**Hand-over after the visit: garden trimming robot**

The customer is a university group that researches garden robots. They need a self-driving robot with an arm that goes up to a rose bush and clips chosen stems. Two a year. Their training workshop has ordinary machines and will repair and alter the robot itself. It is a premium product, and performance comes before price.

**The cut**
- Stems up to 12 mm, within 5 mm of the point the cameras choose, with the blade at any angle to the stem.
- Reach 900 mm out from the robot's middle, and 1.2 m high at 600 mm out.
- Carry 0.9 kg at the jaws at full reach for the seconds of a cut. With empty jaws, wait 600 mm out for as long as needed.
- The tool must come off as a unit without opening the arm, because a hedge tool will follow.

**The garden**
- Drive and work on lawns sloping up to 10 degrees, at 0.3 m/s or more. Damp grass, dust and clippings, but no work in rain.
- Pass a 700 mm gate. At most 900 mm long, with the arm folded above it.
- At most 40 kg, so that two people can lift it.

**What it carries (they own these)**
- A lidar, 103 mm across and 72 high, with one 1/4-20 UNC thread in its base.
- Two notebooks, 345 x 235 x 18 mm, 19 V, 165 W each.
- 36 V 4 Ah tool battery packs. They want 45 minutes with everything running.

**Seeing and stopping**
- It must see all round without turning, and see the stem close up at the tool.
- Somebody walking behind must be able to stop every drive with one hand. It may start again only when told to.

**Design reasoning**

## What one cut asks of the machine

The worst pose is the arm stretched level. Links and clipper then load the shoulder with about 23 N m (estimated masses). The 0.9 kg adds 0.9 x 9.81 x 1.015 m = 9 N m, which makes 32 N m.

On a 10 degree lawn, 35 kg pulls back with 60 N, and grass drag at 0.08 of the weight adds 27 N. That is 87 N x 0.103 m / 2 = 4.5 N m at each driven wheel.

Standing, the loaded robot weighs 352 N. If it rocks onto two supports while they are being set, with the arm drawn in, each takes about 176 N.

## The main choices

| Question | Chosen | Rejected, and why |
|---|---|---|
| How it stands to cut | Four screw-driven legs | Its own wheels. With the arm out downhill, the centre of gravity moves 91 mm from the arm and 53 mm from the slope (taken 300 mm high), 144 in all. The tipping edge over wheels and swung castors is at about 155 mm; over the feet it is at about 236. |
| Arm axes | Six | Five. Without the last roll, the blade's plane cannot be turned across every stem. |
| Joint gearing | Strain wave | Planetary. 0.25 degrees of play at shoulder, elbow and wrist adds up to about 9 mm at the tips; 5 is allowed. |
| Blade drive | Lever on the blade's tail | Blade on the gearbox shaft. 4.5 N m at 33 mm gives 136 N instead of 430. |
| Frame | Slotted 20 x 20 aluminium rail | Welded 20 x 20 x 2 steel tube. Over 5.5 m it weighs about 3.5 kg more, and the workshop could not rearrange it. |

The chassis is low, like a mower's. Two 206 mm driven wheels stand at the rear and two 100 mm castors in front. The arm stands between the axles, so it can work on either side.

## Legs that hold without current

Each leg is a 50 x 30 tube with a 22 mm gearmotor beside a Tr6 x 1 screw. At 28% efficiency, 0.09 N m gives 0.09 x 2π / 0.001 x 0.28 = 160 N. The thread's 3.3 degree lead angle locks it under load.

The stroke is 88 mm: 66 to lift the foot off level ground and 22 to press below it. Front legs sit outboard on milled outriggers, each braced back to the beam. Rear legs bolt to the tail posts and the upper side rails.

## Six joints from two modules

Base, shoulder and elbow share a 74.5 mm module, and the three wrist joints a 58 mm one.

| Drive | Worst need | Rated / peak |
|---|---|---|
| Base, on the slope | 32 x sin 10° = 5.6 N m | 15 / 37 |
| Shoulder | 32 N m | 15 / 37 |
| Elbow | 14.6 N m (estimate) | 15 / 37 |
| Forearm roll, wrist bend | 4.8 N m (estimate) | 3.6 / 7 |
| Tool roll | under 1 N m | 3.6 / 7 |
| Each wheel | 4.5 N m | 5 / 8 |
| Each leg, lifting with the arm drawn in | 176 N | 160 / 240 |

At 160:1 and 65% efficiency, 15 N m needs 0.14 N m from the 43 mm motor, and 37 N m needs 0.36. Shoulder and wrist exceed their ratings for the seconds of a cut, and a leg for the seconds of a stroke. The joint boards watch the windings' temperature, and the arm waits drawn in.

A crossed roller bearing carries each joint's tilting load. In the large module, eleven M3 screws on a 21 mm circle hold the flexspline. Tightened to 2 N m, each clamps with 3.3 kN, and at 0.12 friction all eleven pass 46 N m.

The upper arm is a 64 x 39 mm oval with a 2 mm wall. 32 N m stresses it to about 8 MPa, so stiffness sets the wall. PETG, at about 2 GPa against 69, would bend some 35 times as far.

## Closing the blade on a stem

The 100:1 gearbox puts 4.5 N m / 12 mm = 375 N on the lever's pin. At the blade's tail, 38 mm from the pivot, that makes 14 N m, or 430 N on a stem 33 mm out. The 28 degree opening takes a 14 mm stem there.

A bronze barrel turns and slides in a steel yoke on the tail, so the contacts are faces and not lines. Two needle bearings take the pin's side load, and the gearbox gives only torque.

## Eyes, power and leads

Five stereo pairs sit in a pentagon round the arm's foot. Their lenses are at 352 mm and look over the handle's 325. Two more pairs ride on the tool.

With everything on, the notebooks take 330 W, the 12 V loads 54 and the 24 V drives 216. At 90% conversion that is 667 W. Two packs would last 26 minutes; four hold 576 Wh and last 52. They hang low on both flanks.

Supply and bus run inside the arm through slip rings. The tool's leads run outside in a ribbed conduit, gripped at the camera ring and on the forearm, and gliding on the upper arm. This limits base and roll joints to half a turn each way.

## Making two a year

No made piece needs a mould.

| Pieces | Material | Process, and what it asks |
|---|---|---|
| Rails, posts, braces | 6063-T6 | Sawn and drilled; joint screw heads sunk onto the core |
| Deck, shelves, arm and tail plates, lid, tray | 5052-H32 | Laser cut; flat, no bends |
| Tubs, nose, wheels, camera ring, clipper covers | PETG | Filament printed; the chassis is split into sections |
| Arm link shells | 6061-T6 | Milled in halves so that a cutter reaches the inside; TIG welded, then bored |
| Joint housings, flanges, motor cases | 7075-T6 | Turned; a motor case's pilot, stator seat and post seat in one chucking |
| Leg mounts | 6061-T6 | Milled; inside corners of 6 mm radius |
| Leg slider, slide barrel | Phosphor bronze | Milled; turned |
| Blades, clipper lever | O1 tool steel | Laser cut; blades hardened and ground |

Motors, gear sets, bearings, castors, converters, cameras and computers are bought.

## Assembly and service

Wheel drives and motor drivers go into the tubs first, and the frame is bolted on top. Legs and arm pedestal are built on the bench. The arm is built outward from its foot, and each lead is plugged before the next joint module is pushed home.

The converter tray comes down on six screws. Two push-pull plugs at the foot free the arm's supply and data. To change the tool, three plugs are pulled and the four screws that hold its ring to the last joint are undone. A closed camera box would hide two of these, and cameras and pod would have to come off first, so the box has two 7.5 mm holes for the driver.

## Check against the brief

| Target | Verdict |
|---|---|
| 12 mm stems | Opening met, 14 mm; cutting force to be tested |
| Within 5 mm | To be tested |
| Any blade angle | Partly met: the last joint rolls the blade half a turn each way, but near full reach the tool can only point outward. To ask the customer: may the robot drive nearer for such stems? |
| 900 mm out; 1.2 m high at 600 out | Met: a stem can lie 1018 mm from the shoulder, and the high point needs 950 |
| 0.9 kg at full reach | Met for seconds only without brakes, by estimated masses: shoulder 32 of 37 N m, wrist 4.8 of 7. With brakes the shoulder's sum must be done anew |
| Waiting 600 mm out | To be tested: estimated 14.7 of 15 N m at 680. Brakes will add to this, but closed they can hold the waiting arm |
| Tool off as a unit | Met: ring, clipper, cameras and pod come off together, by three plugs and four screws, and the arm stays shut |
| 10 degrees, 0.3 m/s | Speed met, 0.41 m/s. Torque is 4.5 of 5 N m before brakes, post and wider soles are added, so it is to be tested, as is grip on the slope. Standing to cut: met on firm ground, 144 of the 236 mm to the tipping edge |
| Damp grass and clippings | To be tested |
| 700 mm gate, 900 mm long | Met by the chassis: about 600 and 780. The arm's folded pose is to be tested |
| 40 kg | 35 kg, estimated; whether brakes, post and wider soles stay within the other 5 is to be checked |
| Lidar, notebooks, packs | Met: all have seats |
| 45 minutes | 52, calculated without the brakes' current, which must still be taken off |
| View all round, and of the stem close up | Five directions 72 degrees apart; overlap, and what the stop bar's post hides, to be tested. The tool's two pairs look 12 degrees down toward the jaws; whether their field and focus take in the stem there has to be worked out from the module's lenses |
| Stop and restart | Restart met, stop missed: either of two relays cuts the drives, and only the reset button restores them, but arm and wheels can still creep, and the stop bar is only about 315 mm above the ground, so one must stoop for it. The bar must go up to a walker's hand on a post at the tail, its height to be tried out; the post will cost some rear view and room for the arm, whose way past it has to be worked out |
| Repair and alteration in their own workshop | Partly met: the frame's rails need only sawing, drilling, counterboring and tapping. The arm shells ask for CNC milling and TIG welding, and the tubs for a printer with room for 240 x 240 mm; the customer must say whether the workshop has these, or spares must come with the robot |
| Cost | Not costed |

Three weak spots remain:
- **No brakes.** This saves mass in every joint, but after a stop the stretched arm sinks at an estimated 10 degrees a second. With its legs up, the robot creeps down a 10 degree lawn at about 7 cm/s. The first five arm joints and both wheel motors need brakes that springs close when the current goes, and the arm's shells more depth to take them. Their mass has to be worked into the 35 kg and the torques of wheels, shoulder, elbow and wrist, and may ask for stronger joints; what they draw while open has to be added to the 216 W of the 24 V drives. The model below has neither these brakes, nor the stop bar's post, nor the wider soles asked for next, and must not be released without them.
- **Small feet.** They are 26 mm across and land on an edge, because the legs lean 6 degrees. With the arm drawn in they press with up to 176 N / 531 mm² = 0.33 MPa over the whole sole, and with it out one foot takes more, so they will sink into soft turf before they hold. Each needs a wider, swivelling sole, its size to be found on wet lawn with the arm out; it must still pass the gate.
- **Thin margins.** Elbow and waiting shoulder work just under their ratings, by estimated masses. Both sums must be redone with weighed parts and the brakes; where a lasting load passes 15 N m, a closed brake must hold it or the joint be made stronger.

design.py (build123d, millimetres) builds the pieces and their assembly, and ends with product, the parts list, where each made piece names the folder of its shop programs. Part 1 of 6:

FILE: design.py
"""A mower chassis on four stabiliser legs, with a six-axis arm and a rose clipper.

The nose points to -x, the left flank to -y; the origin lies on the ground under the arm's first axis.
"""

import functools
import math
from collections import defaultdict
from contextlib import contextmanager
from itertools import accumulate
from types import SimpleNamespace

from build123d import *


# ---------------------------------------------------------------- sizes: frame
RAIL, RAIL_CORE = 20, 4.2  # slotted profile 20 x 20, slot 6, core for M5
RAIL_SIDE = [(9.2, 10), (3.1, 10), (3.1, 8.2), (5.5, 8.2), (5.5, 6.6), (2.8, 3.9)]  # half of one face
HALF, MITRE_SHIFT, CROSS_DOWEL_D = RAIL / 2, 8, 8  # a screw in a mitre sits off the middle, and meets a cross dowel in the core
CORE_FACE, HEAD_SEAT_D = RAIL_SIDE[-1][1], 10.5  # a joint screw's head is sunk past the slot's lips, and bears on the core
LOW_Z, HIGH_Z = 162, 246  # middles of the lower and the upper rails
SIDE_Y, HIGH_Y = 155, 195
BUMPER_X, BEAM_X, POST_X, TAIL_X = -366, -290, 52, 330
BUMPER_HALF, BEAM_HALF, CORNER_Y = 142, 228, 128
CORNER_RUN = BEAM_X - BUMPER_X - RAIL
CROSS_X = (-140, -85, 20)
TAIL_FOOT, TAIL_Z, TAIL_BOLT_Y = 105, (125, 214), 105
LOW_TOP, LOW_UNDER, HIGH_TOP, HIGH_UNDER = LOW_Z + HALF, LOW_Z - HALF, HIGH_Z + HALF, HIGH_Z - HALF
SHEET, CASTOR_SHEET, TAIL_SHEET, ARM_SHEET = 3, 5, 5, 6
PLATE_TOP, DECK_TOP = LOW_TOP + ARM_SHEET, LOW_TOP + SHEET
STAY_Y, STAY_RUN = 110, HIGH_Z + MITRE_SHIFT - PLATE_TOP
CORNER_BOLT_Y = (CORNER_Y + MITRE_SHIFT, CORNER_Y + CORNER_RUN - MITRE_SHIFT)
GUSSET, GUSSET_BOLT = 28, 18
CORNER_SHEET, CORNER_FOOT, CORNER_SCREWS = 5, 204, [(SIDE_Y, 214), (SIDE_Y, 228), (172, HIGH_Z)]
ARM_PLATE_X, ARM_PLATE_HALF, ARM_PLATE_BOLT_Y = (-95, 35), 138, 128
DECK_X, DECK_HALF = (-376, -97), 68
DECK_BOLTS = [(x, s * 58) for x in (BUMPER_X, BEAM_X, CROSS_X[0]) for s in (-1, 1)]

# ---------------------------------------------------------------- sizes: chassis, wheels, batteries
WALL, TUB_BEVEL, CASTOR_BEVEL = 3, 7, 22  # the wide bevel lets the castors swing round
TUB_X, TUB_HALF, TUB_FLOOR, TUB_TOP = (-160, 80, TAIL_X - HALF), 120, 50, (LOW_UNDER - 2 - SHEET, 186)
TUB_BOLTS = [(s * 85, z) for s in (-1, 1) for z in (75, 135)]
LID_SCREWS = [(x, s * (TUB_HALF - 7)) for x in (TUB_X[1] + 50, TUB_X[2] - 66) for s in (-1, 1)]
LID_HEIGHT, BOSS_HEIGHT, RIB_HEIGHT = 16, 7, 40
HATCH_X, HATCH_HALF, TRAY_SCREWS = (-150, 72), 105, [(x, s * 112) for x in (-112, -30, 58) for s in (-1, 1)]
NOSE_X, NOSE_HALF, NOSE_Z, NOSE_BOW = -362, 72, (88, 136), 10
NOSE_POSTS = [(-325, s * 50) for s in (-1, 1)]
NOSE_SCREWS = [(s * 56, z) for s in (-1, 1) for z in (98, 124)]
WINDOW_HALF, WINDOW_Z, WINDOW_DEPTH = 64, (94, 130), 12
WHEEL_X, WHEEL_D, WHEEL_Y, LUGS, LUG_HEIGHT = 203, 206, (166, 211), 24, 4
AXLE_Z, WHEEL_WIDTH = WHEEL_D / 2, WHEEL_Y[1] - WHEEL_Y[0]
COVER_D, COVER_GROOVES, HUB_THICK, PEG_CIRCLE = 168, (22, 158), 15, 32
DRIVE_Y, DRIVE_FLANGE, DRIVE_BOLT, DRIVE_D = 152, 8, 28, 42
DRIVE_BOLTS = [(a * DRIVE_BOLT, b * DRIVE_BOLT) for a in (-1, 1) for b in (-1, 1)]
CASTOR_X, CASTOR_D, CASTOR_TRAIL, CASTOR_TOP, CASTOR_BOLT_X = -225, 100, 32, 127, 47
CASTOR_BOLTS = [(a * 28, b * 22) for a in (-1, 1) for b in (-1, 1)]
BAY_X, BAY_PITCH, BAY_Y, BAY_Z, BAY_LUG = -52, 80, 168, 101, 90
BAY_W, BAY_H, PACK_OUT = 68, 90, 50
BAY_SCREWS = [(x, z) for x in (-BAY_PITCH + 1, 0, BAY_PITCH - 1) for z in (-32, 32)]
CATCH_HALF, CATCH_ROOT, CATCH_T, CATCH_Y, BUTTON_Y = 8, 8, 3, (29, 37.9), (50, 59)
# The front tub's lid, and where each lead passes it
FRONT_LID_SCREWS, GROMMET_HOLE, GROMMET_BORE = [(x, s * (TUB_HALF - 8)) for x in (-104, -30, 46) for s in (-1, 1)], 9, 5
LID_HOLE = 16  # passes a lead's plug; a slit grommet then goes round the lead
GROMMETS = {"stop": (66, -10), "mini PC": (66, 11), "lower notebook": (66, 32), "upper notebook": (66, 53), "arm": (-8, -73), "ring FPGA": (-32, -60), "clipper": (-16, 78),
            "router": (-104, 92), "lidar": (-116, 75), "left leg": (-120, -104), "right leg": (-120, 104)}
# Electrics under that lid, on the tray and in the rear tub, as (x, y) of their middles
DIODE_AT, DIODE_EAR, BLOCK_AT, BLOCK_EAR = [(x, s * 94) for s in (-1, 1) for x in (-70, 16)], 17, (20, 0), 59
MAIN_SWITCH, MAIN_SWITCH_D, MAIN_SWITCH_DEEP, MAIN_SWITCH_BOLT = (53, 98), 30, 32, 22  # x and z, in the right flank
POWER_AT, POWER_SIZE, POWER_SPACER, POWER_HOLES = (-88, 0), (110, 100), 5, [(a * 49, b * 44) for a in (-1, 1) for b in (-1, 1)]
INLET_SOCKET, OUTPUT_SOCKETS, STOP_SOCKET, RAIL_SOCKET, BRAKE_SOCKET = (0, 40), [(45, y) for y in (-20, 0, 20)], (-45, 26), (26, -42), (-30, -42)
CONVERTER_AT, CONVERTER_EAR, CHOPPER_AT, RESISTOR_AT, BRAKE_EAR = [(22, -68), (22, 0), (22, 68)], 42, (-95, -68), (-95, -94), 30
FAN, FAN_T, FAN_BOLT, FAN_Z, FILTER_T = 60, 15, 50, 100, 5  # on the front tub's front wall, under the nose
VENT_W, VENT_LONG, VENT_Y = 6, 84, (-101, -34, 34, 101)  # in the tray, beside the converters
DRIVER_AT, DRIVER_EAR = [(128, -56), (128, 56), (274, 0)], 46

# ---------------------------------------------------------------- sizes: deck
LIDAR_X, LIDAR_D, LIDAR_H, LIDAR_BAND = -180, 103, 72, (19, 56)
PRISM_PIN = (12, 34)
ROUTER_X, ROUTER_SIZE, ROUTER_SCREW_Y = -111, (26, 140, 122), 40
JUNCTION_X, JUNCTION_SIZE, JUNCTION_SCREW_Y = -253, (42, 110, 14), 35  # the lidar's box hangs under the deck
DECK_STEP = 38  # a second sheet lies across the deck over it
NOTEBOOK, NOTEBOOK_X, NOTEBOOK_TILT, PAD = (235, 345, 18), 192, 6, 3
SHELF_X, SHELF_BOLT_X, RISER_Y, RISER_Z, RISER_SCREW_X = (70, 314), (100, 260), 179, 276, 85
IMU_AT, IMU_SIZE, IMU_SCREW = (103, -55), (34, 46, 12), 16
IMU_PLATE_X, IMU_PLATE_Y, IMU_PLATE_Z, IMU_TAB_Y, IMU_BOLT_Y = (78, 122), (-148, -25), (2, 6), (-94, -66), (-87, -73)
HANDLE_X, HANDLE_Z, HANDLE_RISE, HANDLE_FOOT_Y, STOP_STROKE = 374, 298, 16, 118, 2
KNOB_D, KNOB_AT, HANDLE_LEG_D, HANDLE_LEG_OUT, HANDLE_SCREW_Z = 38, (HANDLE_X, 300), 26, 6, (260, 272)
RESET_AT, RESET_D, RESET_DEEP, RESET_STROKE = (HANDLE_FOOT_Y, 234), 12, 16, 1.5  # y and z of the reset button, under the handle
PC_SIZE, PC_Z, PC_BOLT_Y = (36, 160, 140), 170, 50
TAIL_FACE = TAIL_X + HALF + TAIL_SHEET
TIE_X, TIED_CABLE, PLUG_OUT = (125, 160, 195, 230), (-HIGH_Y, HIGH_TOP + 2.6), 20
PORT_BAR, PORT_Y, LID_STRIPS = 14, {"network": -68, "USB 1": -36, "USB 2": -16, "power": 56}, [(51, -29), (-30, 22)]
ROUTER_PORTS, PC_PORT_Z = {"lower notebook": 104, "mini PC": 88, "spare": 72, "upper notebook": 56, "lidar": 40, "tool": 24}, 30

# ---------------------------------------------------------------- sizes: legs (origin under the housing, +y toward the frame)
LEG_W, LEG_T, LEG_WALL, LEG_TILT = 50, 30, 2, 6
LEG_TUBE_Z, LEG_PLATE_TOP, LEG_TOP = (2, 174), 180, 204
FRONT_LEG, REAR_LEG = (-335, 270, 104), (376, HIGH_Y, 104)
ROD_X, ROD_D, ROD_WALL, ROD_BORE, SLEEVE_D, SLEEVE_OUT, FOOT_D, FOOT_H = -12, 10, 1.6, 7, 18, 22, 26, 14
LEG_BOLTS, CAP_BOLTS = [(15, 14), (15, 40)], [(-6, 199), (6, 199)]
# The drive inside the housing
GEAR_TEETH, GEAR_MODULE, GEAR_FACE, GEAR_HUB = 20, 1, 5, 7
LEG_MOTOR_X, LEG_MOTOR_D, LEG_MOTOR_L, LEG_MOTOR_SCREW = ROD_X + GEAR_TEETH * GEAR_MODULE, 22, 62, 8.5
LEG_PLUG, LEG_BLOCK_TOP, LEG_SPIGOT, CAP_ROOM, SLEEVE_SEAT = 18, 48, 2, 14, 14
TIE_RODS, TIE_LENGTH, LEG_CABLE = [(-2, -10.3), (-2, 10.3)], 190, (20, -9)
SLIDER_H, SWITCH_H, LEG_UP, LEG_DOWN, LEAD = 16, 7, 66, 22, 1
SLIDER_Z = LEG_TUBE_Z[1] - LEG_SPIGOT - SWITCH_H - LEG_UP - SLIDER_H
SWITCH_Z = SLIDER_Z - LEG_DOWN - SWITCH_H
FOOT_Z = -103.3  # the foot's sole, on the ground
ROD_THREAD, ROD_PITCH, NUT_COLLAR = 8, 1, (11, 3)  # the nut and the rod meet in the slider, M10 x 1
ROD_LENGTH = SLIDER_Z + ROD_THREAD - FOOT_Z - FOOT_H
# The legs' mounts: a screw in a rail's core is sunk to a wall of MOUNT_WALL
MOUNT_WALL, MOUNT_SEAT_D, MOUNT_TOE, MOUNT_EAR, MOUNT_HALF, COVE = 6, 9, 5, 8, 11, 6
OUTRIGGER_POST, OUTRIGGER_BACK, OUTRIGGER_FOOT, OUTRIGGER_LUG, TONGUE, TONGUE_T, TONGUE_BOLT_Y = 14, 28, 109, 12, 20, 3, 216
BRACE_Y, BRACE_Z, BRACE_TURN, BRACE_RISE, BRACE_LENGTH, BRACE_BOLT_Y = 158, 185, 100, 41, 110, (116, 128)
BRACE_HEAD_HALF, BRACE_HEAD_OUT, BRACE_HEAD_Z = 15, 38, (145, 174, 186, 206)
WEDGE_BOLT_Z, CLEAT_BOLT_X = (116, 152), (296, 314)

# ---------------------------------------------------------------- sizes: camera ring
RING_R, RING_Z, RING_BORE, RING_WINDOW = 101, (337, 367), 96, (80, 18, 17)
RING_FLAT = RING_R * math.cos(math.radians(36))
RING_POSTS = [(25, -76), (25, 76), (-66, 49)]
BASELINE, CAMERA_SCREW = 30, 29
FPGA_BOX_X, FPGA_BOX_Y, FPGA_BOX_H, FPGA_SCREW_Y = (-81, -52), (-52, 37), 54, (-45, 30)
FPGA_BOARD = (64, 44)
BRIDGE_T, BRIDGE_Z, BRIDGE_TOE, BRIDGE_GAP, BRIDGE_PLAY, BRIDGE_BOLT = 5, (302, 324), (-17, 9), 1.5, 1, 5  # the bar from the ring's FPGA to a post, and its toe's ends in y
PANE, PANE_SINK, PANE_SCREWS = (92, 23), 1.5, [(a * 43, b * 8) for a in (-1, 1) for b in (-1, 1)]
ANCHOR_AT, ANCHOR_AXIS, ANCHOR_SCREW = (75, 22), 22, 5.5  # on the ring's top: out along its right front face's normal, and aside

# ---------------------------------------------------------------- sizes: arm
J1_Z, SHOULDER, UPPER_ARM, FOREARM, ELBOW_OFFSET, WRIST = 344, 119, 410, 207, 16, 104
POSE = dict(base=82, shoulder=37, elbow=-134, roll=-15, bend=96, tool=104)
SHELL, FOREARM_SHELL, UPPER_SHELL, GAP, BASE_H, BASE_CIRCLE = 1.5, 1.6, 2, 0.3, 11, 48
MOUTH_PLAY, MOUTH_STEP, MOUTH_BACK = 0.05, 1.2, 2  # a module stops on a step in its shell's mouth
MOUTH_LAND, MOUTH_RUN = 1, 14  # behind the step the wall runs straight, and then thins out
PEG_D, PEG_LENGTH, PEG_OUT, PEG_SLOT = 2, 6, 2, 2.1  # a dowel in a slot clocks it there
THROAT = 7  # the hollow between a collar and its link is round enough for a ball mill
UPPER_CLAMP = SimpleNamespace(x=200, z=20.5, a=32, b=19.5, long=38, lean=0)
FOREARM_CLAMP = SimpleNamespace(x=106, z=27, a=24, b=18.5, long=44, lean=8)


def dome(r, z, rows):
    """Sections that fan round the throat beside a mouth of radius r; rows are (angle in the throat; outer x, z; half width)."""
    return [(r + THROAT * (1 - math.cos(math.radians(angle))), z + THROAT * math.sin(math.radians(angle)), *rest) for angle, *rest in rows]


def clamp_place(c):
    return Pos(c.x, 0, c.z) * Rot(0, c.lean, 0)


def clamped(c):
    """The straight stretch of a link, on which a clamp sits."""
    ends = [[(clamp_place(c) * Pos(c.long * share, 0, z)).position for z in (-c.b, c.b)] for share in (-0.65, -0.5, 0.5, 0.65)]
    return [(inner.X, inner.Z, outer.X, outer.Z, c.a) for inner, outer in ends]


# Shell sections from a joint's mouth on: inner x, z; outer x, z; half width.
DOME = dome(41, 12, [(0, -41, 12, 41), (13, -40, 25, 41), (28, -33, 41, 40), (45, -17, 52, 37.5), (64, 4, 55, 35), (86, 26, 54, 33)])
SHOULDER_ROWS = DOME + [(54, 19, 46, 53, 32), (65, 16, 62, 51, 31), (75, 7, 74, 49, 32), (82, -8, 83, 47, 34), (89, -25, 91, 45, 37), (97, -37, 98, 43, 39.5), (107, -41, 107, 41, 41)]
UPPER_ROWS = dome(41, 12, [(0, -41, 12, 41), (13, -39, 24, 40.5), (28, -29, 37, 39.5), (47, -10, 45, 37.5), (70, 14, 49, 35), (96, 38, 50, 33)])
UPPER_ROWS += [(62, 16, 60, 49, 32.5), (100, 7, 100, 44, 32.5), (145, 2, 145, 41, 32), (175, 1, 175, 40, 32), (205, 1, 205, 40, 32)]
UPPER_ROWS += [(UPPER_ARM - x0, z0, UPPER_ARM - x1, z1, half) for x0, z0, x1, z1, half in UPPER_ROWS[-2::-1]]
FOREARM_ROWS = DOME + [(57, 19, 50, 53.5, 28.5), *clamped(FOREARM_CLAMP), (152, 0, 155, 42, 25.5), (174, -9, 175, 45, 29.5), (189, -15, 189, 48, 32), (197, -16.5, 197, 48.5, 32.5)]
WRIST_ROWS = dome(32.5, 10, [(0, -32.5, 10, 32.5), (12, -33, 23, 33), (27, -27, 38, 32), (44, -13, 48.5, 30.5), (64, 7, 50.5, 26.5), (86, 26, 46, 22.5), (110, 39, 42, 20.5), (137, 48, 39, 20.5)])
WRIST_ROWS += [(48, 8, 56, 36, 21.5), (52, -7, 63, 34, 24), (58, -22, 72, 33, 28), (72, -31, 83, 32.5, 31.5), (94, -32.5, 94, 32.5, 32.5)]
CLAMP_WALL, CLAMP_EAR, CONDUIT_D, HOLDER_AXIS, HOLDER_SCREW = 3.5, 6.5, 30, 25, 7
CONDUIT_CORE, RIB_PITCH, RIB_WIDTH = 26, 12, 8
GRIP_HALF, GRIP_WALL, GRIP_EAR, GRIP_SCREW, GRIP_GAP, GRIP_TOOTH = 10, 4, 6, 19.5, 0.8, 3  # a split grip's tooth lies between two ribs of the conduit
LEAD_WALL, TOOL_LEADS = (-20, -14), {"data": (4, -4), "motor": (5, 4)}  # the anchor's end wall squeezes both leads: (diameter, place)


def module_sizes(**given):
    """One size of joint module. Its output faces +z, the gap between its halves lies at z = 0"""
    m = SimpleNamespace(**given)
    m.r, m.collar = m.d / 2, m.d / 2 + 2.95
    m.roller_z = (-7.3, -2.3)
    m.cup_z = m.roller_z[0] - m.disc
    m.gear_z = (m.cup_z - m.cup, m.cup_z - m.cup + m.spline)
    m.stator_z = (m.gear_z[0] - 1.5 - m.stack, m.gear_z[0] - 1.5)
    m.rotor_z = m.stator_z[0] - 1.5
    m.wall_z = (m.rotor_z - 4.7, m.rotor_z - 1.7)
    m.board_z = m.wall_z[0] - 2
    return m


LARGE = module_sizes(name="Large", d=74.5, band=11, screw_z=6, count=8, body=66, roller=(40, 51), size=17, ratio=160, spline_d=(43.2, 60), spline=5, spline_circle=54,
                     disc=2.5, boss=2.6, cup=12.5, cup_circle=21, cup_count=11, screw=3, cup_screw=10, motor=(26.6, 43), stack=13, rated=15, peak=37, speed=36)
SMALL = module_sizes(name="Small", d=58, band=9, screw_z=5, count=4, body=54, roller=(30, 41), size=14, ratio=110, spline_d=(35.6, 50), spline=4.5, spline_circle=44,
                     disc=1.5, boss=2.2, cup=11, cup_circle=18, cup_count=4, screw=2.5, cup_screw=8, motor=(23.6, 34), stack=8, rated=3.6, peak=7, speed=48)
POST_D, POST_BORE, POST_TIP, SLIP_TOP, ROTOR_D, POCKET_D, POCKET_Z = 8, 5, 4, 8, 19, 25, (-2, 3)
# The rotor's bearings slide into the shaft and onto the post, and are set in retaining compound, which takes the wave generator's thrust both ways
ROTOR_BEARING, BOND_PLAY = (POST_D, 16, 5), 0.02
# The output bearing is clamped: its outer ring stands proud of the housing, and the hub is faced shorter than the inner ring as measured
RING_PROUD, HUB_SHORT = 0.1, 0.02
BOARD_D, BOARD_T, BOARD_SCREW, SLIP_SCREW, CASE_FLANGE = 40, 1.6, 14, 19.5, 2.5
# On the joint board, whose x points down the link
BUS_SOCKET, SENSOR_SOCKET, LEAD_HOLE, LEAD_BUSH = (12.4, 0), (-14.2, 0), (-9.6, -9.6), (3, 4)
BUS_PADS = {"+24V": (-2, 8.6), "GND": (2, 8.6), "BUS_A": (-5.8, 7.6), "BUS_B": (5.8, 7.6)}
MOTOR_PADS = (-1, -9.2)

# ---------------------------------------------------------------- sizes: clipper (x along the tool from the last joint, z toward the cameras)
ADAPTER_D, ADAPTER_END, SEAM_X = 64, 65, 11
TUBE_D, TUBE_X, TUBE_CIRCLE, FLANGE_D, FLANGE_CIRCLE = 40, (28, 102), 34, 59, 51
FLUTE_D, FLUTE_DEPTH, FLUTE_END = 25, 1, 90
# The drive in the tube
MOTOR_FACE, MOTOR_CIRCLE, TUBE_WALL, TUBE_NECK, TUBE_BORE, LIP_D, LIP_T = TUBE_X[0], 22, 3, 33, 28.2, 44, 6
LEAD_NOTCH, LEAD_NOTCH_R = 6, 27.5  # in the lip, for the motor's lead
COUPLING_D, COUPLING_X, COUPLING_SCREW_X, SHAFT_FLAT = 13, (31.5, 50.5), (35.5, 46.5), 1.5
GEARBOX_D, GEARBOX_X, GEARBOX_PILOT, CLIPPER_RATIO, NEEDLES = 28, (51, 83), (14, 3), 100, (8, 12, 10)
HEAD_WALL, HEAD_HALF, HEAD_H, HEAD_ROUND, HEAD_ARM, HEAD_ARM_H, HEAD_END = 5, 25, 16, 5, 17, 8, 134
JAW_SCREWS, COVER_SCREWS = [(x, s * 21) for x in (116, 128) for s in (-1, 1)], [(122, -21), (122, 21)]
LEVER_X, LEVER_T, LEVER_R, LEVER_SWING, LEVER_PIN = 107.5, 6, 12, 50, 6
OUTPUT_D, LEVER_HUB, CROSS_PIN, LEVER_PIN_LENGTH = 8, 8, 2.5, 20
BARREL_D, BARREL_H, YOKE_D, YOKE_H, YOKE_T, YOKE_ROOM, YOKE_SCREWS, SLIDING_PLAY = 12, 8.5, 26, 15.5, 8, 13.6, 19, 0.05
PIVOT, PIVOT_D, BLADE_T, BLADE_TAIL, TAIL_HALF, BEVEL = (160, 4), 9, 3, 38, 15.5, 25
BLADE_EDGE, CHOIL = ((13, -2), (54, -2)), 3
SWITCH_BOARD_X, SWITCH_BOARD, SWITCH_BOARD_Z = 134, (30, 15), 12
# The cover's sections: x; both flanks; their height; the shoulders' width; the crown's height
CLIP_BACK = [(95, -26.5, 26.5, 6, 18, 22.5), (97, -29, 29, 8, 18, 22.5), (101, -30, 30, 8, 16, 22.5), (110, -30, 30, 8, 16, 22.5)]
CLIP_ROWS = {1: CLIP_BACK + [(135, -30, 30, 8, 16, 22.5), (147, -30, 30, 8, 7, 14.5), (158, -30, 25, 8, 6, 14), (170, -21, 16, 7, 5, 12)],
             -1: CLIP_BACK + [(120, -30, 30, 8, 9, 18), (148, -30, 30, 7, 8, 16), (158, -30, 25, 7, 7, 15), (170, -21, 16, 6, 5, 12.5)]}
CLIP_WALL, CLIP_BULGE, CLIP_NOTCH, CLIP_BOSS = 2.4, 1 / 6, (144, -9), (8, 14)
CLIP_HUMP, CLIP_HUMP_X = (27, 25.5), (111, 131)  # a low hump on the crown: its radius and its height
CLIP_SCREWS, CLIP_SCREW_Z, SENSOR_PLUG = [(98, -25), (98, 25), (153, -23.5)], 10, (35.5, 8)
BRACKET_X, BRACKET_HALF, BRACKET_TOP, BRACKET_LEG, BRACKET_SCREW_X = (14, 24, 44), 46, (60, 88), 38, (21, 38)
EYE_AT, EYE_PITCH, EYE_X, EYE_HALF = (50, 0, 80), 12, (-15, 14), 19
EYE_BACK_SCREWS = [(-36, 10), (0, 10), (36, 10), (-36, -8), (36, -8)]
EYE_MIDDLE_SCREWS = [(0, t * 16.5) for t in (-1, 1)]
EYE_FRONT_SCREWS = [(s * 42, t * 14) for s in (-1, 1) for t in (-1, 1)] + EYE_MIDDLE_SCREWS
EYE_SIDE_SCREWS, CHEEK_SCREWS, CHEEK_T = [(-9, 1), (8, 7), (8, -7)], [(20, 52), (36, 51)], (4, 6)  # the cheek's tab, and its plate
BOX_X, BOX_Z, BOX_SCREWS, DATA_PLUG_Y, JACK = -5, (37, 88), [(s * 41, z) for s in (-1, 1) for z in (29, 82)], 14, (15.2, 14.4)
FPGA_SCREW, FPGA_CHIP, FPGA_CHIP_H = 26, (34, 22), 7
DRIVER_WAY = 7.5  # through the camera box; passes the sunk head of an M3 screw
SPREADER_T, SPREADER_GAP, SPREADER_HALF, SPREADER_Z, SADDLE_HALF, SADDLE_PAD = 4, 6, 31, (55, 72.5), 19, 1
POD_ROWS = [(-24, 10, 63, 24, 10), (-34, 9, 63, 24.5, 10), (-43, 8, 62, 23, 11), (-49, 8, 56, 19, 12), (-53, 11, 42, 13, 11)]  # z; back, front; half width; corners
POD_SADDLE, POD_WALL, POD_SEAT_Z, POD_SCREW_X, SOCKET_AT, SOCKET_TILT = [(10, -40), (10, -24), (21, -15), (64, -15), (64, -40)], 3, -42, (45, 54), (13, 0, -62), 30


# ---------------------------------------------------------------- features
X, Y, Z = Vector(1, 0, 0), Vector(0, 1, 0), Vector(0, 0, 1)
CUT, KEEP, HERE, ALONG_X = Mode.SUBTRACT, Mode.INTERSECT, Location(), Rot(0, 90, 0)
PITCH = {2: 0.4, 2.5: 0.45, 3: 0.5, 4: 0.7, 5: 0.8, 6: 1, 12: 1.75}
CLEAR = {2: 2.4, 2.5: 2.9, 3: 3.4, 4: 4.5, 5: 5.5, 6: 6.6}
PILOT = {2.2: 1.7, 2.9: 2.3, 3: 2.3, 3.5: 2.8}
WASHER = {3: (3.2, 7, 0.5), 4: (4.3, 9, 0.8), 12: (13, 24, 2.5)}
WIDE_WASHER = (5.3, 15, 1.2)  # spans a rail's slot and both its lips
SIDES = (-1, 1)


def both(half, middle=0):
    return middle - half, middle + half


def polar(r, angle):
    return r * math.cos(math.radians(angle)), r * math.sin(math.radians(angle))


def circle_of(d, count, z, first=0):
    return [(*polar(d / 2, first + 360 * k / count), z) for k in range(count)]


def spot(place, *point):
    """A point of a placed piece."""
    return (place * Pos(*point)).position


def heading(place, way):
    return spot(place, *way) - place.position


def facing(point, way, across=None):
    """The place at a point whose z runs along way."""
    return Plane(Vector(point), x_dir=across, z_dir=Vector(way)).location


def chamfered(points):
    """An outline; a third number chamfers that corner."""
    out = []
    for before, here, after in zip(points[-1:] + points[:-1], points, points[1:] + points[:1]):
        if len(here) == 2:
            out.append(tuple(here))
            continue
        for other in (before, after):
            share = here[2] / math.dist(here[:2], other[:2])
            out.append(tuple(a + (b - a) * share for a, b in zip(here[:2], other[:2])))
    return out


def polygon(plane, points, r=0):
    with BuildSketch(plane) as outline:
        Polygon(*chamfered(points), align=None)
        if r:
            fillet(outline.vertices(), r)
    return outline.sketch


def coved(plane, points, corner):
    """An outline with one inside corner, which is round for the mill."""
    with BuildSketch(plane) as outline:
        Polygon(*chamfered(points), align=None)
        fillet(outline.vertices().sort_by_distance((*points[corner], 0))[0], COVE)
    return outline.sketch


def prism(plane, points, depth, r=0, mode=Mode.ADD):
    extrude(polygon(plane, points, r), depth, dir=plane.z_dir, mode=mode)


def block(x, y, z, r=0, about="z", mode=Mode.ADD, at=HERE):
    """A block between limits, its edges along one axis rounded."""
    (u, v, w), plane = {"z": ((x, y, z), Plane.XY), "x": ((y, z, x), Plane.YZ), "y": ((z, x, y), Plane.ZX)}[about]
    corners = [(u[0], v[0]), (u[1], v[0]), (u[1], v[1]), (u[0], v[1])]
    prism(Plane(at * plane.offset(min(w)).location), corners, abs(w[1] - w[0]), r, mode)


def rods(d, starts, way, length, mode=Mode.ADD):
    with Locations(*[facing(p, way) for p in starts]):
        Cylinder(d / 2, length, align=(Align.CENTER, Align.CENTER, Align.MIN), mode=mode)


def turn(profile, at=HERE, mode=Mode.ADD):
    """Revolves a profile of (radius, height)."""
    revolve(polygon(Plane(at * Plane.XZ.location), profile), Axis(at.position, heading(at, Z)), mode=mode)


def annulus(inner, outer, z, c=0):
    """The profile of a plain ring between two diameters."""
    edge = (c,) if c else ()
    inside = edge if inner else ()
    return [(inner / 2, z[0], *inside), (outer / 2, z[0], *edge), (outer / 2, z[1], *edge), (inner / 2, z[1], *inside)]


def holes(d, starts, way, depth, sink=0, point=False, ream=False):
    """Plain holes; sink is the countersink's diameter."""
    return [dict(at=Vector(p), way=Vector(way), d=d, depth=depth, sink=sink, point=point, ream=ream, tap=0) for p in starts]


def sunk(d, starts, way, depth):
    """Clearance holes for countersunk screws."""
    return holes(CLEAR[d], starts, way, depth, sink=round(2.24 * d + 0.05, 1))


def tapped(d, starts, way, grip, through=False, fine=None):
    """Tapped holes for screws that go in by grip, or through a wall that thick; fine is a fine thread's pitch."""
    pitch = fine or PITCH[d]
    tap, depth = (grip, grip) if through else (round(grip + 1.6 * pitch, 1), round(grip + 3.4 * pitch, 1))
    return [dict(h, tap=d, tap_depth=tap, fine=fine) for h in holes(round(d - pitch, 2), starts, way, depth, point=not through)]


def drill(table):
    """Cuts a table of holes."""
    tools = []
    for h in table:
        r, depth = h["d"] / 2, h["depth"]
        mouth = (h["tap"] or h["d"]) / 2
        profile = [(0, 0), (h["sink"] / 2, 0), (mouth, h["sink"] / 2 - mouth)] if h["sink"] else [(0, 0), (mouth, 0)]
        if h["tap"] and h["point"]:
            profile += [(mouth, h["tap_depth"]), (r, h["tap_depth"]), (r, depth)]
        else:
            profile += [(mouth, depth)]
        profile += [(0, depth + h["point"] * r / math.tan(math.radians(59)))]
        section = Face(Wire.make_polygon([(a, 0, b) for a, b in profile]))
        tools.append(Solid.revolve(section, 360, Axis.Z).moved(facing(h["at"], h["way"])))
    add(tools, mode=CUT)


def pilots(d, starts, way, depth):
    """Pilot holes for thread-forming screws."""
    rods(PILOT[d], starts, way, depth, CUT)


def ring_piece(inner, outer, z, c=0):
    with BuildPart() as ring:
        turn(annulus(inner, outer, z, c))
    return ring.part


def turned_piece(profile, table=(), at=HERE):
    with BuildPart() as piece:
        turn(profile, at)
        if table:
            drill(table)
    return piece.part


def mirrored(piece, plane=Plane.XZ):
    with BuildPart() as other:
        add(piece)
        mirror(about=plane, mode=Mode.REPLACE)
    return other.part


# ---------------------------------------------------------------- standard parts
def hexagon(across, z, mode=Mode.ADD):
    prism(Plane.XY.offset(z[0]), [polar(across / math.sqrt(3), 60 * k) for k in range(6)], z[1] - z[0], mode=mode)


def make_screw(kind, d, length):
    """The origin is the middle of the face that bears on the work; the shank points to -z."""
    r = d / 2
    tip = [(0, -length), (0.78 * r, -length), (r, -length + 0.24 * r)]
    point = [(0, -length), (0.2 * r, -length), (r, -length + 0.8 * d)]
    key = {2: 1.3, 2.5: 1.5, 3: 2, 4: 2.5, 5: 3}.get(d, 0.6 * d)
    with BuildPart() as screw:
        if kind == "ISO4762":
            head = {2: 1.9, 2.5: 2.25, 3: 2.75, 4: 3.5, 5: 4.25, 6: 5}[d]
            turn(tip + [(r, 0), (head, 0), (head, d, 0.1 * d), (0, d)])
            hexagon(0.8 * d, (0.45 * d, d), CUT)
        elif kind in ("ISO7380", "UNC"):
            turn(tip + [(r, 0), (0.95 * d, 0), (0.95 * d, 0.09 * d), (0.76 * d, 0.35 * d), (0.4 * d, 0.55 * d), (0, 0.55 * d)])
            hexagon(key, (0.2 * d, d), CUT)
        elif kind == "ISO10642":
            turn(tip + [(r, -0.62 * d), (1.12 * d, 0), (0, 0)])
            hexagon(key, (-0.44 * d, 0), CUT)
        elif kind == "PT":
            turn(point + [(r, -0.45 * d), (0.95 * d, 0), (0, 0)])
            hexagon(key, (-0.4 * d, 0), CUT)
        elif kind == "TAPPING":
            turn(point + [(r, 0), (0.95 * d, 0), (0.95 * d, 0.48 * d), (0.62 * d, 0.83 * d), (0, 0.83 * d)])
            hexagon(key, (0.4 * d, d), CUT)
        else:
            turn(tip + [(r, 0), (0, 0)])
            if kind == "ISO4026":
                hexagon(d / 2, (-0.39 * d, 0), CUT)
    return screw.part


def make_nut(kind, d):
    across, high = {3: (5.5, 2.4), 4: (7, 3.2), 5: (8, 4.7), 6: (10, 5.2), 12: (18, 10.8)}[d]
    with BuildPart() as nut:
        hexagon(across, (0, high))
        if kind == "ISO10511":
            turn(annulus(0, 0.94 * across, (high, max(high * 4 / 3, 5))))
        rods(d, [(0, 0, 0)], Z, 2 * high, CUT)
    return nut.part


def make_washer(d):
    bore, outside, thick = WASHER[d]
    return ring_piece(bore, outside, (0, thick))


def make_dowel(d, length):
    return ring_piece(0, d, (0, length), 0.1 * d)


def make_insert(d, length):
    return ring_piece(d, d + 1, (-length, 0))


def make_bearing_ring(bore, outside, width, inner):
    """One ring of a bearing; the balls or rollers go with the outer one."""
    track = bore + 0.325 * (outside - bore)
    return ring_piece(bore, track, (0, width), 0.3) if inner else ring_piece(track + 0.1, outside, (0, width), 0.3)


def make_slot_nut():
    """Hammer nut for slot 6; the origin lies in the rail's face, x runs along the slot."""
    with BuildPart() as nut:
        turn([(2, -0.6), (2.95, -0.6), (2.95, -1.8), (5.3, -1.8), (5.3, -3.3), (3.6, -5), (2, -5)])
        block(both(2.96), both(6), (-6, 0), mode=KEEP)
    return nut.part


def make_cross_dowel():
    """It lies along z, its thread along x."""
    with BuildPart() as dowel:
        turn(annulus(0, CROSS_DOWEL_D, both(HALF), 0.5))
        rods(5, [(-CROSS_DOWEL_D, 0, 0)], X, 2 * CROSS_DOWEL_D, CUT)
        block(both(CROSS_DOWEL_D), both(0.5), (HALF - 1.5, HALF), mode=CUT)
    return dowel.part


def make_grommet(hole, panel):
    """Its groove lies about z = 0; the tapered lip goes through the panel."""
    bore, groove, flange, z = GROMMET_BORE / 2, hole / 2, hole / 2 + 1.5, panel / 2
    return turned_piece([(bore, -z - 2), (groove - 0.5, -z - 2), (groove + 0.7, -z), (groove, -z), (groove, z), (flange, z), (flange, z + 1.5, 1), (bore, z + 1.5)])


# ---------------------------------------------------------------- frame
def rail_section():
    face = RAIL_SIDE + [(-u, v) for u, v in reversed(RAIL_SIDE)]
    return [p for turned in (lambda u, v: (u, v), lambda u, v: (-v, u), lambda u, v: (-u, -v), lambda u, v: (v, -u)) for p in (turned(*q) for q in face)]


def rail_sizes(length, tap=(), seats=(), plain=(), mitres=(0, 0)):
    """A rail runs along z from 0. Its square ends are tapped in the core, its mitres take cross dowels.

    Cross holes pass M5: seats lists (face, heights) of those with a sunk head, plain the heights of those along x that lie under a plate.
    """
    crossing = sorted({(abs(face.X), z) for face, heights in seats for z in heights} | {(1, z) for z in plain})
    table = [h for way, z in ((X if along_x else Y, z) for along_x, z in crossing) for h in holes(CLEAR[5], [Z * z - way * HALF], way, RAIL)]
    table += [h for end in tap for h in tapped(5, [(0, 0, end * length)], Z * (1 - 2 * end), 12)]
    dowels = []
    for end, mitre in enumerate(mitres):
        if mitre:
            way = Vector(-math.sin(math.radians(mitre)), 0, math.cos(math.radians(mitre))) * (1 - 2 * end)
            across, along = polar(math.copysign(MITRE_SHIFT, -way.X), mitre)
            mouth = Vector(across, 0, end * length + along)
            dowels += [facing(mouth + way * MITRE_SHIFT, Y, way)]
            table += holes(CLEAR[5], [mouth], way, 18, point=True) + holes(CROSS_DOWEL_D + 0.1, [dowels[-1].position - Y * HALF], Y, RAIL)
    return SimpleNamespace(length=length, mitres=mitres, holes=table, seats=seats, dowels=dowels)


RAILS = {
    "beam": rail_sizes(2 * BEAM_HALF, (0, 1), [(-X, both(SIDE_Y, BEAM_HALF)), (X, both(CORNER_BOLT_Y[1], BEAM_HALF))]),
    "bumper": rail_sizes(2 * BUMPER_HALF, (), [(-X, both(CORNER_BOLT_Y[0], BUMPER_HALF))]),
    "corner_rail": rail_sizes(CORNER_RUN * math.sqrt(2), mitres=(45, 45)),
    # The post's screw has a seat above and below, so that one side rail serves left and right.
    "side_rail": rail_sizes(POST_X - BEAM_X, (0,), [(X, [x - BEAM_X - HALF for x in CROSS_X]), *[(s * Y, [POST_X - BEAM_X - HALF]) for s in SIDES]]),
    "cross_rail": rail_sizes(2 * SIDE_Y - RAIL, (0, 1)),
    "front_post": rail_sizes(HIGH_UNDER - LOW_TOP, (0, 1)),
    "upper_cross_rail": rail_sizes(2 * HIGH_Y + RAIL, (), [(X, both(STAY_Y, HIGH_Y + HALF)), (-Y, both(SIDE_Y, HIGH_Y + HALF))], both(HIGH_Y, HIGH_Y + HALF)),
    "upper_side_rail": rail_sizes(TAIL_X - POST_X, (0,), [(Y, [TAIL_X - POST_X - HALF])]),
    "tail_post": rail_sizes(HIGH_UNDER - TAIL_FOOT, (1,), [(Y, [z - TAIL_FOOT for z in TAIL_Z])]),
    "tail_rail": rail_sizes(2 * HIGH_Y - RAIL, (0, 1), (), both(TAIL_BOLT_Y, HIGH_Y - HALF)),
    "stay": rail_sizes(STAY_RUN * math.sqrt(2), mitres=(45, -45)),
    "ring_post": rail_sizes(RING_Z[0] - PLATE_TOP, (0, 1)),
    "leg_brace": rail_sizes(BRACE_LENGTH, (0, 1)),
}


def rail(sizes):
    with BuildPart() as piece:
        with BuildSketch(Plane.XY.offset(-RAIL)):
            Polygon(*rail_section(), align=None)
            Circle(RAIL_CORE / 2, mode=CUT)
        extrude(amount=sizes.length + 2 * RAIL)
        for z, mitre, keep in zip((0, sizes.length), sizes.mitres, (Keep.TOP, Keep.BOTTOM)):
            split(bisect_by=Plane(Pos(0, 0, z) * Rot(0, -mitre, 0)), keep=keep)
        drill(sizes.holes)
        for face, heights in sizes.seats:
            rods(HEAD_SEAT_D, [face * CORE_FACE + Z * z for z in heights], face, HALF, CUT)
    return piece.part


def make_beam():
    return rail(RAILS["beam"])


def make_bumper():
    return rail(RAILS["bumper"])


def make_corner_rail():
    return rail(RAILS["corner_rail"])


def make_side_rail():
    return rail(RAILS["side_rail"])


def make_cross_rail():
    return rail(RAILS["cross_rail"])


def make_front_post():
    return rail(RAILS["front_post"])


def make_upper_cross_rail():
    return rail(RAILS["upper_cross_rail"])


def make_upper_side_rail():
    return rail(RAILS["upper_side_rail"])


def make_tail_post():
    return rail(RAILS["tail_post"])


def make_tail_rail():
    return rail(RAILS["tail_rail"])


def make_stay():
    return rail(RAILS["stay"])


def make_ring_post():
    return rail(RAILS["ring_post"])


def make_leg_brace():
    return rail(RAILS["leg_brace"])


def make_gusset():
    """Die-cast corner bracket; its legs lie along x and z."""
    with BuildPart() as gusset:
        prism(Plane.XZ.offset(-HALF + 0.5), [(0, 0), (GUSSET, 0), (GUSSET, 3), (3, GUSSET), (0, GUSSET)], RAIL - 1)
        block((3, GUSSET), both(7), (3, GUSSET), mode=CUT)
        drill(holes(CLEAR[4], [(GUSSET_BOLT, 0, 0)], Z, 3) + holes(CLEAR[4], [(0, 0, GUSSET_BOLT)], X, 3))
    return gusset.part


def make_corner_plate():
    """Ties an upper side rail, through the cross rail, to its post. Drawn flat: x is the vehicle's y, y its height."""
    inner, outer = SIDE_Y - HALF, HIGH_Y + HALF
    with BuildPart() as plate:
        with BuildSketch():
            add(polygon(Plane.XY, [(inner, CORNER_FOOT), (inner + RAIL, CORNER_FOOT), (outer, HIGH_UNDER), (outer, HIGH_TOP), (inner, HIGH_TOP)], 3))
            with Locations(*CORNER_SCREWS):
                Circle(CLEAR[4] / 2, mode=CUT)
            with Locations((HIGH_Y, HIGH_Z)):
                Circle(CLEAR[5] / 2, mode=CUT)
        extrude(amount=CORNER_SHEET / 2, both=True)
    return plate.part


ARM_PLATE_BOLTS = [(x, s * ARM_PLATE_BOLT_Y) for x in CROSS_X[1:] for s in SIDES]
STAY_BOLTS, BASE_BOLTS = [(POST_X - HALF - STAY_RUN + MITRE_SHIFT, y) for y in both(STAY_Y)], [p[:2] for p in circle_of(BASE_CIRCLE, 4, 0, 45)]
ARM_PLATE_HOLES = sunk(5, [(*p, 0) for p in RING_POSTS + STAY_BOLTS + BASE_BOLTS], Z, ARM_SHEET) + holes(CLEAR[4], [(*p, 0) for p in ARM_PLATE_BOLTS], Z, ARM_SHEET)


def make_arm_plate(drilled=True):
    with BuildPart() as plate:
        with BuildSketch():
            with Locations((sum(ARM_PLATE_X) / 2, 0)):
                RectangleRounded(ARM_PLATE_X[1] - ARM_PLATE_X[0], 2 * ARM_PLATE_HALF, 4)
            with Locations((-16, -70), (-16, 70)):  # cable ways into the tub
                RectangleRounded(52, 44, 8, mode=CUT)
        extrude(amount=ARM_SHEET)
        if drilled:
            drill(ARM_PLATE_HOLES)
    return plate.part


def make_deck():
    with BuildPart() as deck:
        with BuildSketch():
            with Locations((sum(DECK_X) / 2, 0)):
                RectangleRounded(DECK_X[1] - DECK_X[0], 2 * DECK_HALF, 4)
            with Locations(*DECK_BOLTS, *NOSE_POSTS):
                Circle(CLEAR[4] / 2, mode=CUT)
            with Locations(*[(x, s * y) for s in SIDES for x, y in ((ROUTER_X, ROUTER_SCREW_Y), (JUNCTION_X, JUNCTION_SCREW_Y))]):
                Circle(CLEAR[3] / 2, mode=CUT)
            with Locations((LIDAR_X, 0)):  # 1/4-20 UNC lidar screw
                Circle(3.5, mode=CUT)
        extrude(amount=SHEET)
    return deck.part


def make_deck_step():
    with BuildPart() as step:
        with BuildSketch():
            RectangleRounded(DECK_STEP, 2 * DECK_HALF, 2)
            with Locations(*[(0, y) for y in both(JUNCTION_SCREW_Y)]):
                Circle(CLEAR[3] / 2, mode=CUT)
        extrude(amount=SHEET)
    return step.part


def make_castor_plate():
    with BuildPart() as plate:
        with BuildSketch():
            RectangleRounded(2 * CASTOR_BOLT_X + 24, 68, 12)
            with Locations(*CASTOR_BOLTS, *[(x, 0) for x in both(CASTOR_BOLT_X)]):
                Circle(CLEAR[5] / 2, mode=CUT)
        extrude(amount=CASTOR_SHEET)
    return plate.part


def make_castor_block():
    high = LOW_UNDER - CASTOR_TOP - CASTOR_SHEET
    with BuildPart() as spacer:
        block(both(CASTOR_BOLT_X + 8), both(12), (0, high), 5)
        drill(holes(CLEAR[4], [(x, 0, 0) for x in both(CASTOR_BOLT_X)], Z, high))
    return spacer.part


RISER_SCREWS = [(NOTEBOOK_X + a * RISER_SCREW_X, s * RISER_Y) for a in SIDES for s in SIDES]
UPPER_SHELF = Pos(NOTEBOOK_X, 0, RISER_Z) * Rot(0, NOTEBOOK_TILT, 0)


def make_lower_shelf():
    with BuildPart() as shelf:
        with BuildSketch():
            with Locations((sum(SHELF_X) / 2, 0)):
                RectangleRounded(SHELF_X[1] - SHELF_X[0], 2 * HIGH_Y - RAIL - 3, 6)
            with Locations(*[(x, 0) for x in SHELF_BOLT_X]):
                RectangleRounded(30, 2 * HIGH_Y + RAIL, 4)
            with Locations(*[(NOTEBOOK_X, y) for y in (-125, 0, 125)]):  # air for the notebook
                RectangleRounded(150, 70, 15, mode=CUT)
            with Locations(*[(x, s * HIGH_Y) for x in SHELF_BOLT_X for s in SIDES], *RISER_SCREWS):
                Circle(CLEAR[4] / 2, mode=CUT)
        extrude(amount=SHEET)
    return shelf.part


def make_upper_shelf():
    with BuildPart() as shelf:
        with BuildSketch():
            RectangleRounded(NOTEBOOK[0] - 10, 2 * RISER_Y + 11, 6)
            with Locations(*[(0, y) for y in (-120, 0, 120)]):  # air for the notebook
                RectangleRounded(170, 70, 15, mode=CUT)
            with GridLocations(2 * RISER_SCREW_X, 2 * RISER_Y, 2, 2):
                Circle(CLEAR[4] / 2, mode=CUT)
        extrude(amount=SHEET)
    return shelf.part


def make_shelf_riser():
    """Carries the upper notebook's shelf, which slopes to the rear."""
    with BuildPart() as riser:
        block(both(RISER_SCREW_X + 12, NOTEBOOK_X), both(5), (HIGH_UNDER, RISER_Z + 20))
        split(bisect_by=Plane(UPPER_SHELF), keep=Keep.BOTTOM)
        fillet(riser.edges().filter_by(Axis.Y), 3)
        block(both(RISER_SCREW_X - 14, NOTEBOOK_X), both(6), (HIGH_UNDER + 5, HIGH_UNDER + 25), 6, "y", CUT)
        pilots(3.5, [(x, 0, HIGH_UNDER) for x in both(RISER_SCREW_X, NOTEBOOK_X)], Z, 12)
        pilots(3.5, [spot(UPPER_SHELF, x, 0, 0) for x in both(RISER_SCREW_X)], heading(UPPER_SHELF, -Z), 12)
    return riser.part


HANDLE_SCREWS = [(y, z) for y in both(HANDLE_FOOT_Y) for z in HANDLE_SCREW_Z]
PC_BOLTS = [(y, PC_Z + b * 25) for y in both(PC_BOLT_Y) for b in SIDES]


def make_tail_plate():
    """Drawn flat: x is the vehicle's y, y its height."""
    low, waist, top = TAIL_Z[0] - 12, TAIL_Z[1] + 12, HANDLE_SCREW_Z[1] + 8
    outer, inner = HANDLE_FOOT_Y + 16, HANDLE_FOOT_Y - 16
    half = [(outer, low), (outer, top), (inner, top), (inner - 12, waist)]
    with BuildPart() as plate:
        with BuildSketch():
            add(polygon(Plane.XY, half + [(-u, v) for u, v in reversed(half)], 5))
            with Locations(*[(y, z) for y in both(TAIL_BOLT_Y) for z in TAIL_Z]):
                Circle(CLEAR[5] / 2, mode=CUT)
            with Locations(*HANDLE_SCREWS, *PC_BOLTS):
                Circle(CLEAR[4] / 2, mode=CUT)
            with Locations(RESET_AT):
                Circle(RESET_D / 2 + 0.1, mode=CUT)
        extrude(amount=TAIL_SHEET)
    return plate.part


HANDLE_LIE = Rot(0, 0, 45) * Rot(0, -90, 0) * Pos(-TAIL_FACE, 0, -HANDLE_Z)  # the handle lies on its two flats, across the printer's bed
STOP_AT = Pos(HANDLE_X + 16, 0, HANDLE_Z + HANDLE_RISE + 1) * Rot(0, 80, 0)


def handle_end(long, r):
    """A leg with a round heel at the origin, and its knob."""
    big = KNOB_D / 2
    with BuildPart() as end:
        with BuildSketch(Plane.XZ):
            with BuildLine():
                neck = long - math.sqrt(big ** 2 - r ** 2)
                RadiusArc((0, -r), (r, 0), -r)
                Line((r, 0), (r, neck))
                ThreePointArc((r, neck), (big, long), (0, long + big))
                Line((0, long + big), (0, -r))
            make_face()
        revolve(axis=Axis.Z)
        fillet(end.edges().filter_by(lambda edge: abs(edge.center().Z - neck) < 0.01), r)
    return end.part

def make_handle():
    """An arched grip between two round knobs, whose legs come down flat on the tail plate."""
    stations = [(HANDLE_FOOT_Y * k / 4, HANDLE_RISE * (1 - (k / 4) ** 2)) for k in range(-4, 5)]
    at, r, leg_x = HANDLE_LIE, HANDLE_LEG_D / 2, TAIL_FACE + HANDLE_LEG_OUT
    with BuildPart() as handle:
        for y, rise in stations:
            with BuildSketch(Plane(at * facing((HANDLE_X + rise / 2, y, HANDLE_Z + rise), Y, X))):
                RectangleRounded(32, 22, 9)
        loft()
        for y in both(HANDLE_FOOT_Y):
            knob, heel = Vector(KNOB_AT[0], y, KNOB_AT[1]), Vector(leg_x, y, HANDLE_SCREW_Z[0])
            add(at * facing(heel, knob - heel, Y) * handle_end((knob - heel).length, r))
        split(bisect_by=Plane.XY, keep=Keep.TOP)
        pilots(3.5, [spot(at, TAIL_FACE, *p) for p in HANDLE_SCREWS], heading(at, X), 15)
        block(both(6.3), both(20.3), (-10.3, 20), mode=CUT, at=at * STOP_AT)
        block(both(4), both(22), (-9, -2.7), mode=CUT, at=at * STOP_AT)  # takes the switch's barbs
        block(both(12), both(52), (2, 20), mode=CUT, at=at * STOP_AT)
        rods(9, [spot(at * STOP_AT, 0, 0, -40)], heading(at * STOP_AT, Z), 31, CUT)
    return handle.part


def make_stop_switch():
    with BuildPart() as switch:
        block(both(6), both(20), (-10, 2))
        block(both(8), both(22), (2, 3))
        prism(Plane.YZ.offset(-3), [(-20, -8.5), (20, -8.5), (21.2, -2.7), (-21.2, -2.7)], 6)  # sprung barbs
        rods(6.1, [(0, 0, -6)], Z, 10, CUT)
    return switch.part


def make_stop_bar():
    with BuildPart() as bar:
        block(both(6), both(50), (3 + STOP_STROKE, 12), 5)
        fillet(bar.edges().group_by(Axis.Z)[-1], 3)
        rods(6, [(0, 0, STOP_STROKE - 6)], Z, 10)
    return bar.part


RESET = facing((TAIL_FACE, *RESET_AT), X)


def make_reset_switch():
    """The origin lies under its collar."""
    r = RESET_D / 2
    return turned_piece([(0, -RESET_DEEP), (r - 1, -RESET_DEEP), (r - 1, -12), (r, -12), (r, 0), (r + 2, 0), (r + 2, 3, 0.8), (r - 1, 3), (r - 1, -4), (0, -4)])


def make_reset_button():
    return ring_piece(0, RESET_D - 2.1, (RESET_STROKE - 4, 3 + RESET_STROKE), 0.4)


def make_reset_nut():
    with BuildPart() as nut:
        hexagon(RESET_D + 3, (-TAIL_SHEET - 3, -TAIL_SHEET))
        rods(RESET_D, [(0, 0, 0)], -Z, RESET_DEEP, CUT)
    return nut.part


def make_cable_tie():
    """Drawn round an upper side rail and the lead on it."""
    def loop(out):
        side, top = HALF + out, TIED_CABLE[1] - HIGH_Z + 2.6 + out
        return [(-side, -side), (side, -side), (side, HALF + 0.7 * out), (2, top), (-2, top), (-side, HALF + 0.7 * out)]

    with BuildPart() as tie:
        prism(Plane.YZ.offset(-1.8), loop(0.8), 3.6)
        block(both(2.5), (-HALF - 4, -HALF), (3, 8))
        prism(Plane.YZ.offset(-2.5), loop(0), 5, mode=CUT)
    return tie.part


IMU_SCREWS = [(IMU_AT[0], y) for y in both(IMU_SCREW, IMU_AT[1])]


def make_imu_plate():
    """Reaches from a tab on the upper cross rail in between the two notebooks."""
    with BuildPart() as plate:
        block(IMU_PLATE_X, IMU_PLATE_Y, IMU_PLATE_Z, 4)
        block((POST_X, IMU_PLATE_X[0]), IMU_TAB_Y, IMU_PLATE_Z)
        block(both(HALF, POST_X), IMU_TAB_Y, (0, IMU_PLATE_Z[1]), 2)
        drill(holes(CLEAR[4], [(POST_X, y, 0) for y in IMU_BOLT_Y], Z, IMU_PLATE_Z[1]) + sunk(3, [(*p, IMU_PLATE_Z[0]) for p in IMU_SCREWS], Z, IMU_PLATE_Z[1]))
    return plate.part


def make_imu():
    with BuildPart() as imu:
        block(both(IMU_SIZE[0] / 2), both(IMU_SIZE[1] / 2), (0, IMU_SIZE[2]), 4)
        chamfer(imu.edges().group_by(Axis.Z)[-1], 2)
        drill(holes(3, [(0, y, 0) for y in both(IMU_SCREW)], Z, 6))
    return imu.part


def notebook_port(name):
    """In the notebook's back, with z pointing out."""
    return facing((NOTEBOOK[0] / 2, PORT_Y[name], NOTEBOOK[2] / 2), X, Y)


def make_notebook():
    """Its sockets lie in a bar behind the screen's hinge."""
    back = NOTEBOOK[0] / 2 - PORT_BAR
    with BuildPart() as notebook:
        block(both(NOTEBOOK[0] / 2), both(NOTEBOOK[1] / 2), (0, NOTEBOOK[2]), 8)
        block((-NOTEBOOK[0] / 2, back), both(NOTEBOOK[1] / 2), (12, 12.8), mode=CUT)
        block((2 - NOTEBOOK[0] / 2, back + 8), both(NOTEBOOK[1] / 2 - 2), (12, 12.8), 7)
        block((back - 0.8, back), both(NOTEBOOK[1] / 2), (12.8, NOTEBOOK[2]), mode=CUT)
        for x in (-70, -48, 70):
            block(both(6.5, x), both(8, -NOTEBOOK[1] / 2), (3.5, 9), mode=CUT)
        network_socket(notebook_port("network"))
        for name in ("USB 1", "USB 2"):
            block(both(6), both(2.25), (-9, 0), mode=CUT, at=notebook_port(name))
        rods(5.5, [notebook_port("power").position], -X, 10, CUT)
    return notebook.part


def make_usb_plug():
    """USB-A plug, going in along -z."""
    with BuildPart() as plug:
        block(both(6.01), both(2.26), (-9, 0))
        block(both(8), both(4), (0, 12), 2)
        boot(8, 12)
    return plug.part


def make_power_plug():
    """Barrel plug 5.5 x 2.5, going in along -z."""
    with BuildPart() as plug:
        turn([(0, -9.5), (2.76, -9.5, 0.4), (2.76, 0), (5, 0), (5, 10), (0, 10)])
        boot(9, 10)
    return plug.part


def make_lid_strip():
    with BuildPart() as strip:
        block(both(12.5), both(100), (0, 1.5))
    return strip.part


def make_notebook_pad():
    with BuildPart() as pad:
        block(both(90), both(12.5), (0, PAD))
    return pad.part


PC_PORT = facing((11, -PC_SIZE[1] / 2, PC_PORT_Z), -Y, X)


def make_mini_pc():
    deep, wide, high = PC_SIZE
    with BuildPart() as pc:
        block((0, deep), both(wide / 2), both(high / 2), 14, "x")
        with Locations((deep, 0, 0)), GridLocations(1, 11, 1, 12):
            Box(28, 7, high, mode=CUT)
        network_socket(PC_PORT)
        drill(holes(4, [(0, y, z - PC_Z) for y, z in PC_BOLTS], X, 8))
    return pc.part


def router_port(name):
    return facing((0, -ROUTER_SIZE[1] / 2, ROUTER_PORTS[name]), -Y, X)


def make_router():
    deep, wide, high = ROUTER_SIZE
    with BuildPart() as router:
        block(both(deep / 2), both(wide / 2), (0, high), 3, "x")
        for name in ROUTER_PORTS:
            network_socket(router_port(name))
        drill(holes(3, [(0, y, 0) for y in both(ROUTER_SCREW_Y)], Z, 8))
    return router.part


def network_socket(at):
    """Takes an RJ45 plug along -z."""
    block(both(6), both(6), (-10, 0), mode=CUT, at=at)


def boot(d, start):
    """The ribbed sleeve behind a plug."""
    step, r = (PLUG_OUT - start) / 4, lambda k: d / 2 - k * (d / 2 - 3) / 4
    ribs = [p for k in range(4) for p in ((r(k) - 0.7, start + k * step), (r(k) - 0.7, start + (k + 0.3) * step), (r(k), start + (k + 0.3) * step), (r(k), start + (k + 1) * step))]
    turn([(0, start), *ribs, (0, PLUG_OUT)])


def make_network_plug():
    """RJ45 plug with its boot, going in along -z."""
    with BuildPart() as plug:
        block(both(6.01), both(6.01), (-10, 6))
        boot(10, 6)
    return plug.part


def make_lidar_junction():
    with BuildPart() as box:
        block(both(JUNCTION_SIZE[0] / 2), both(JUNCTION_SIZE[1] / 2), (0, JUNCTION_SIZE[2]), 4)
        chamfer(box.edges().group_by(Axis.Z)[-1], 1.5)
        drill(holes(3, [(0, y, 0) for y in both(JUNCTION_SCREW_Y)], Z, 8))
    return box.part


def make_lidar():
    r = LIDAR_D / 2
    with BuildPart() as lidar:
        turn([(0, 0), (r, 0, 1), (r, LIDAR_BAND[0]), (r - 6, LIDAR_BAND[0]), (r - 6, LIDAR_BAND[1]), (r, LIDAR_BAND[1]), (r, LIDAR_H, 1), (0, LIDAR_H)])
        drill(holes(6.35, [(0, 0, 0)], Z, 9))  # 1/4-20 UNC
    return lidar.part


def make_lidar_window():
    return ring_piece(LIDAR_D - 12, LIDAR_D - 1.5, LIDAR_BAND)


LIDAR_CAP = [(0, 0), (LIDAR_D / 2 + 0.1, 0), (LIDAR_D / 2 + 0.1, -7, 0.5), (LIDAR_D / 2 + 3.5, -7, 0.5), (LIDAR_D / 2 + 3.5, 4, 1.5), (0, 4)]
LIDAR_CAP_HOLES = [h for p in circle_of(LIDAR_D + 7, 3, -3.5, 60) for h in tapped(3, [p], -Vector(*p[:2]).normalized(), 3.6, through=True)] + sunk(4, [(0, 0, 0)], Z, 4)
PRISM_PIN_PROFILE = annulus(0, PRISM_PIN[0], (0, PRISM_PIN[1]), 0.8)  # 12 mm spigot for a survey prism
PRISM_PIN_HOLES = tapped(4, [(0, 0, 0)], Z, 6)


def make_lidar_cap():
    return turned_piece(LIDAR_CAP, LIDAR_CAP_HOLES)


def make_prism_pin():
    return turned_piece(PRISM_PIN_PROFILE, PRISM_PIN_HOLES)


# ---------------------------------------------------------------- camera ring
RING_FACES = [Pos(0, 0, sum(RING_Z) / 2) * Rot(0, 0, 180 + 72 * k) * Pos(RING_FLAT - RING_WINDOW[2], 0, 0) for k in range(5)]
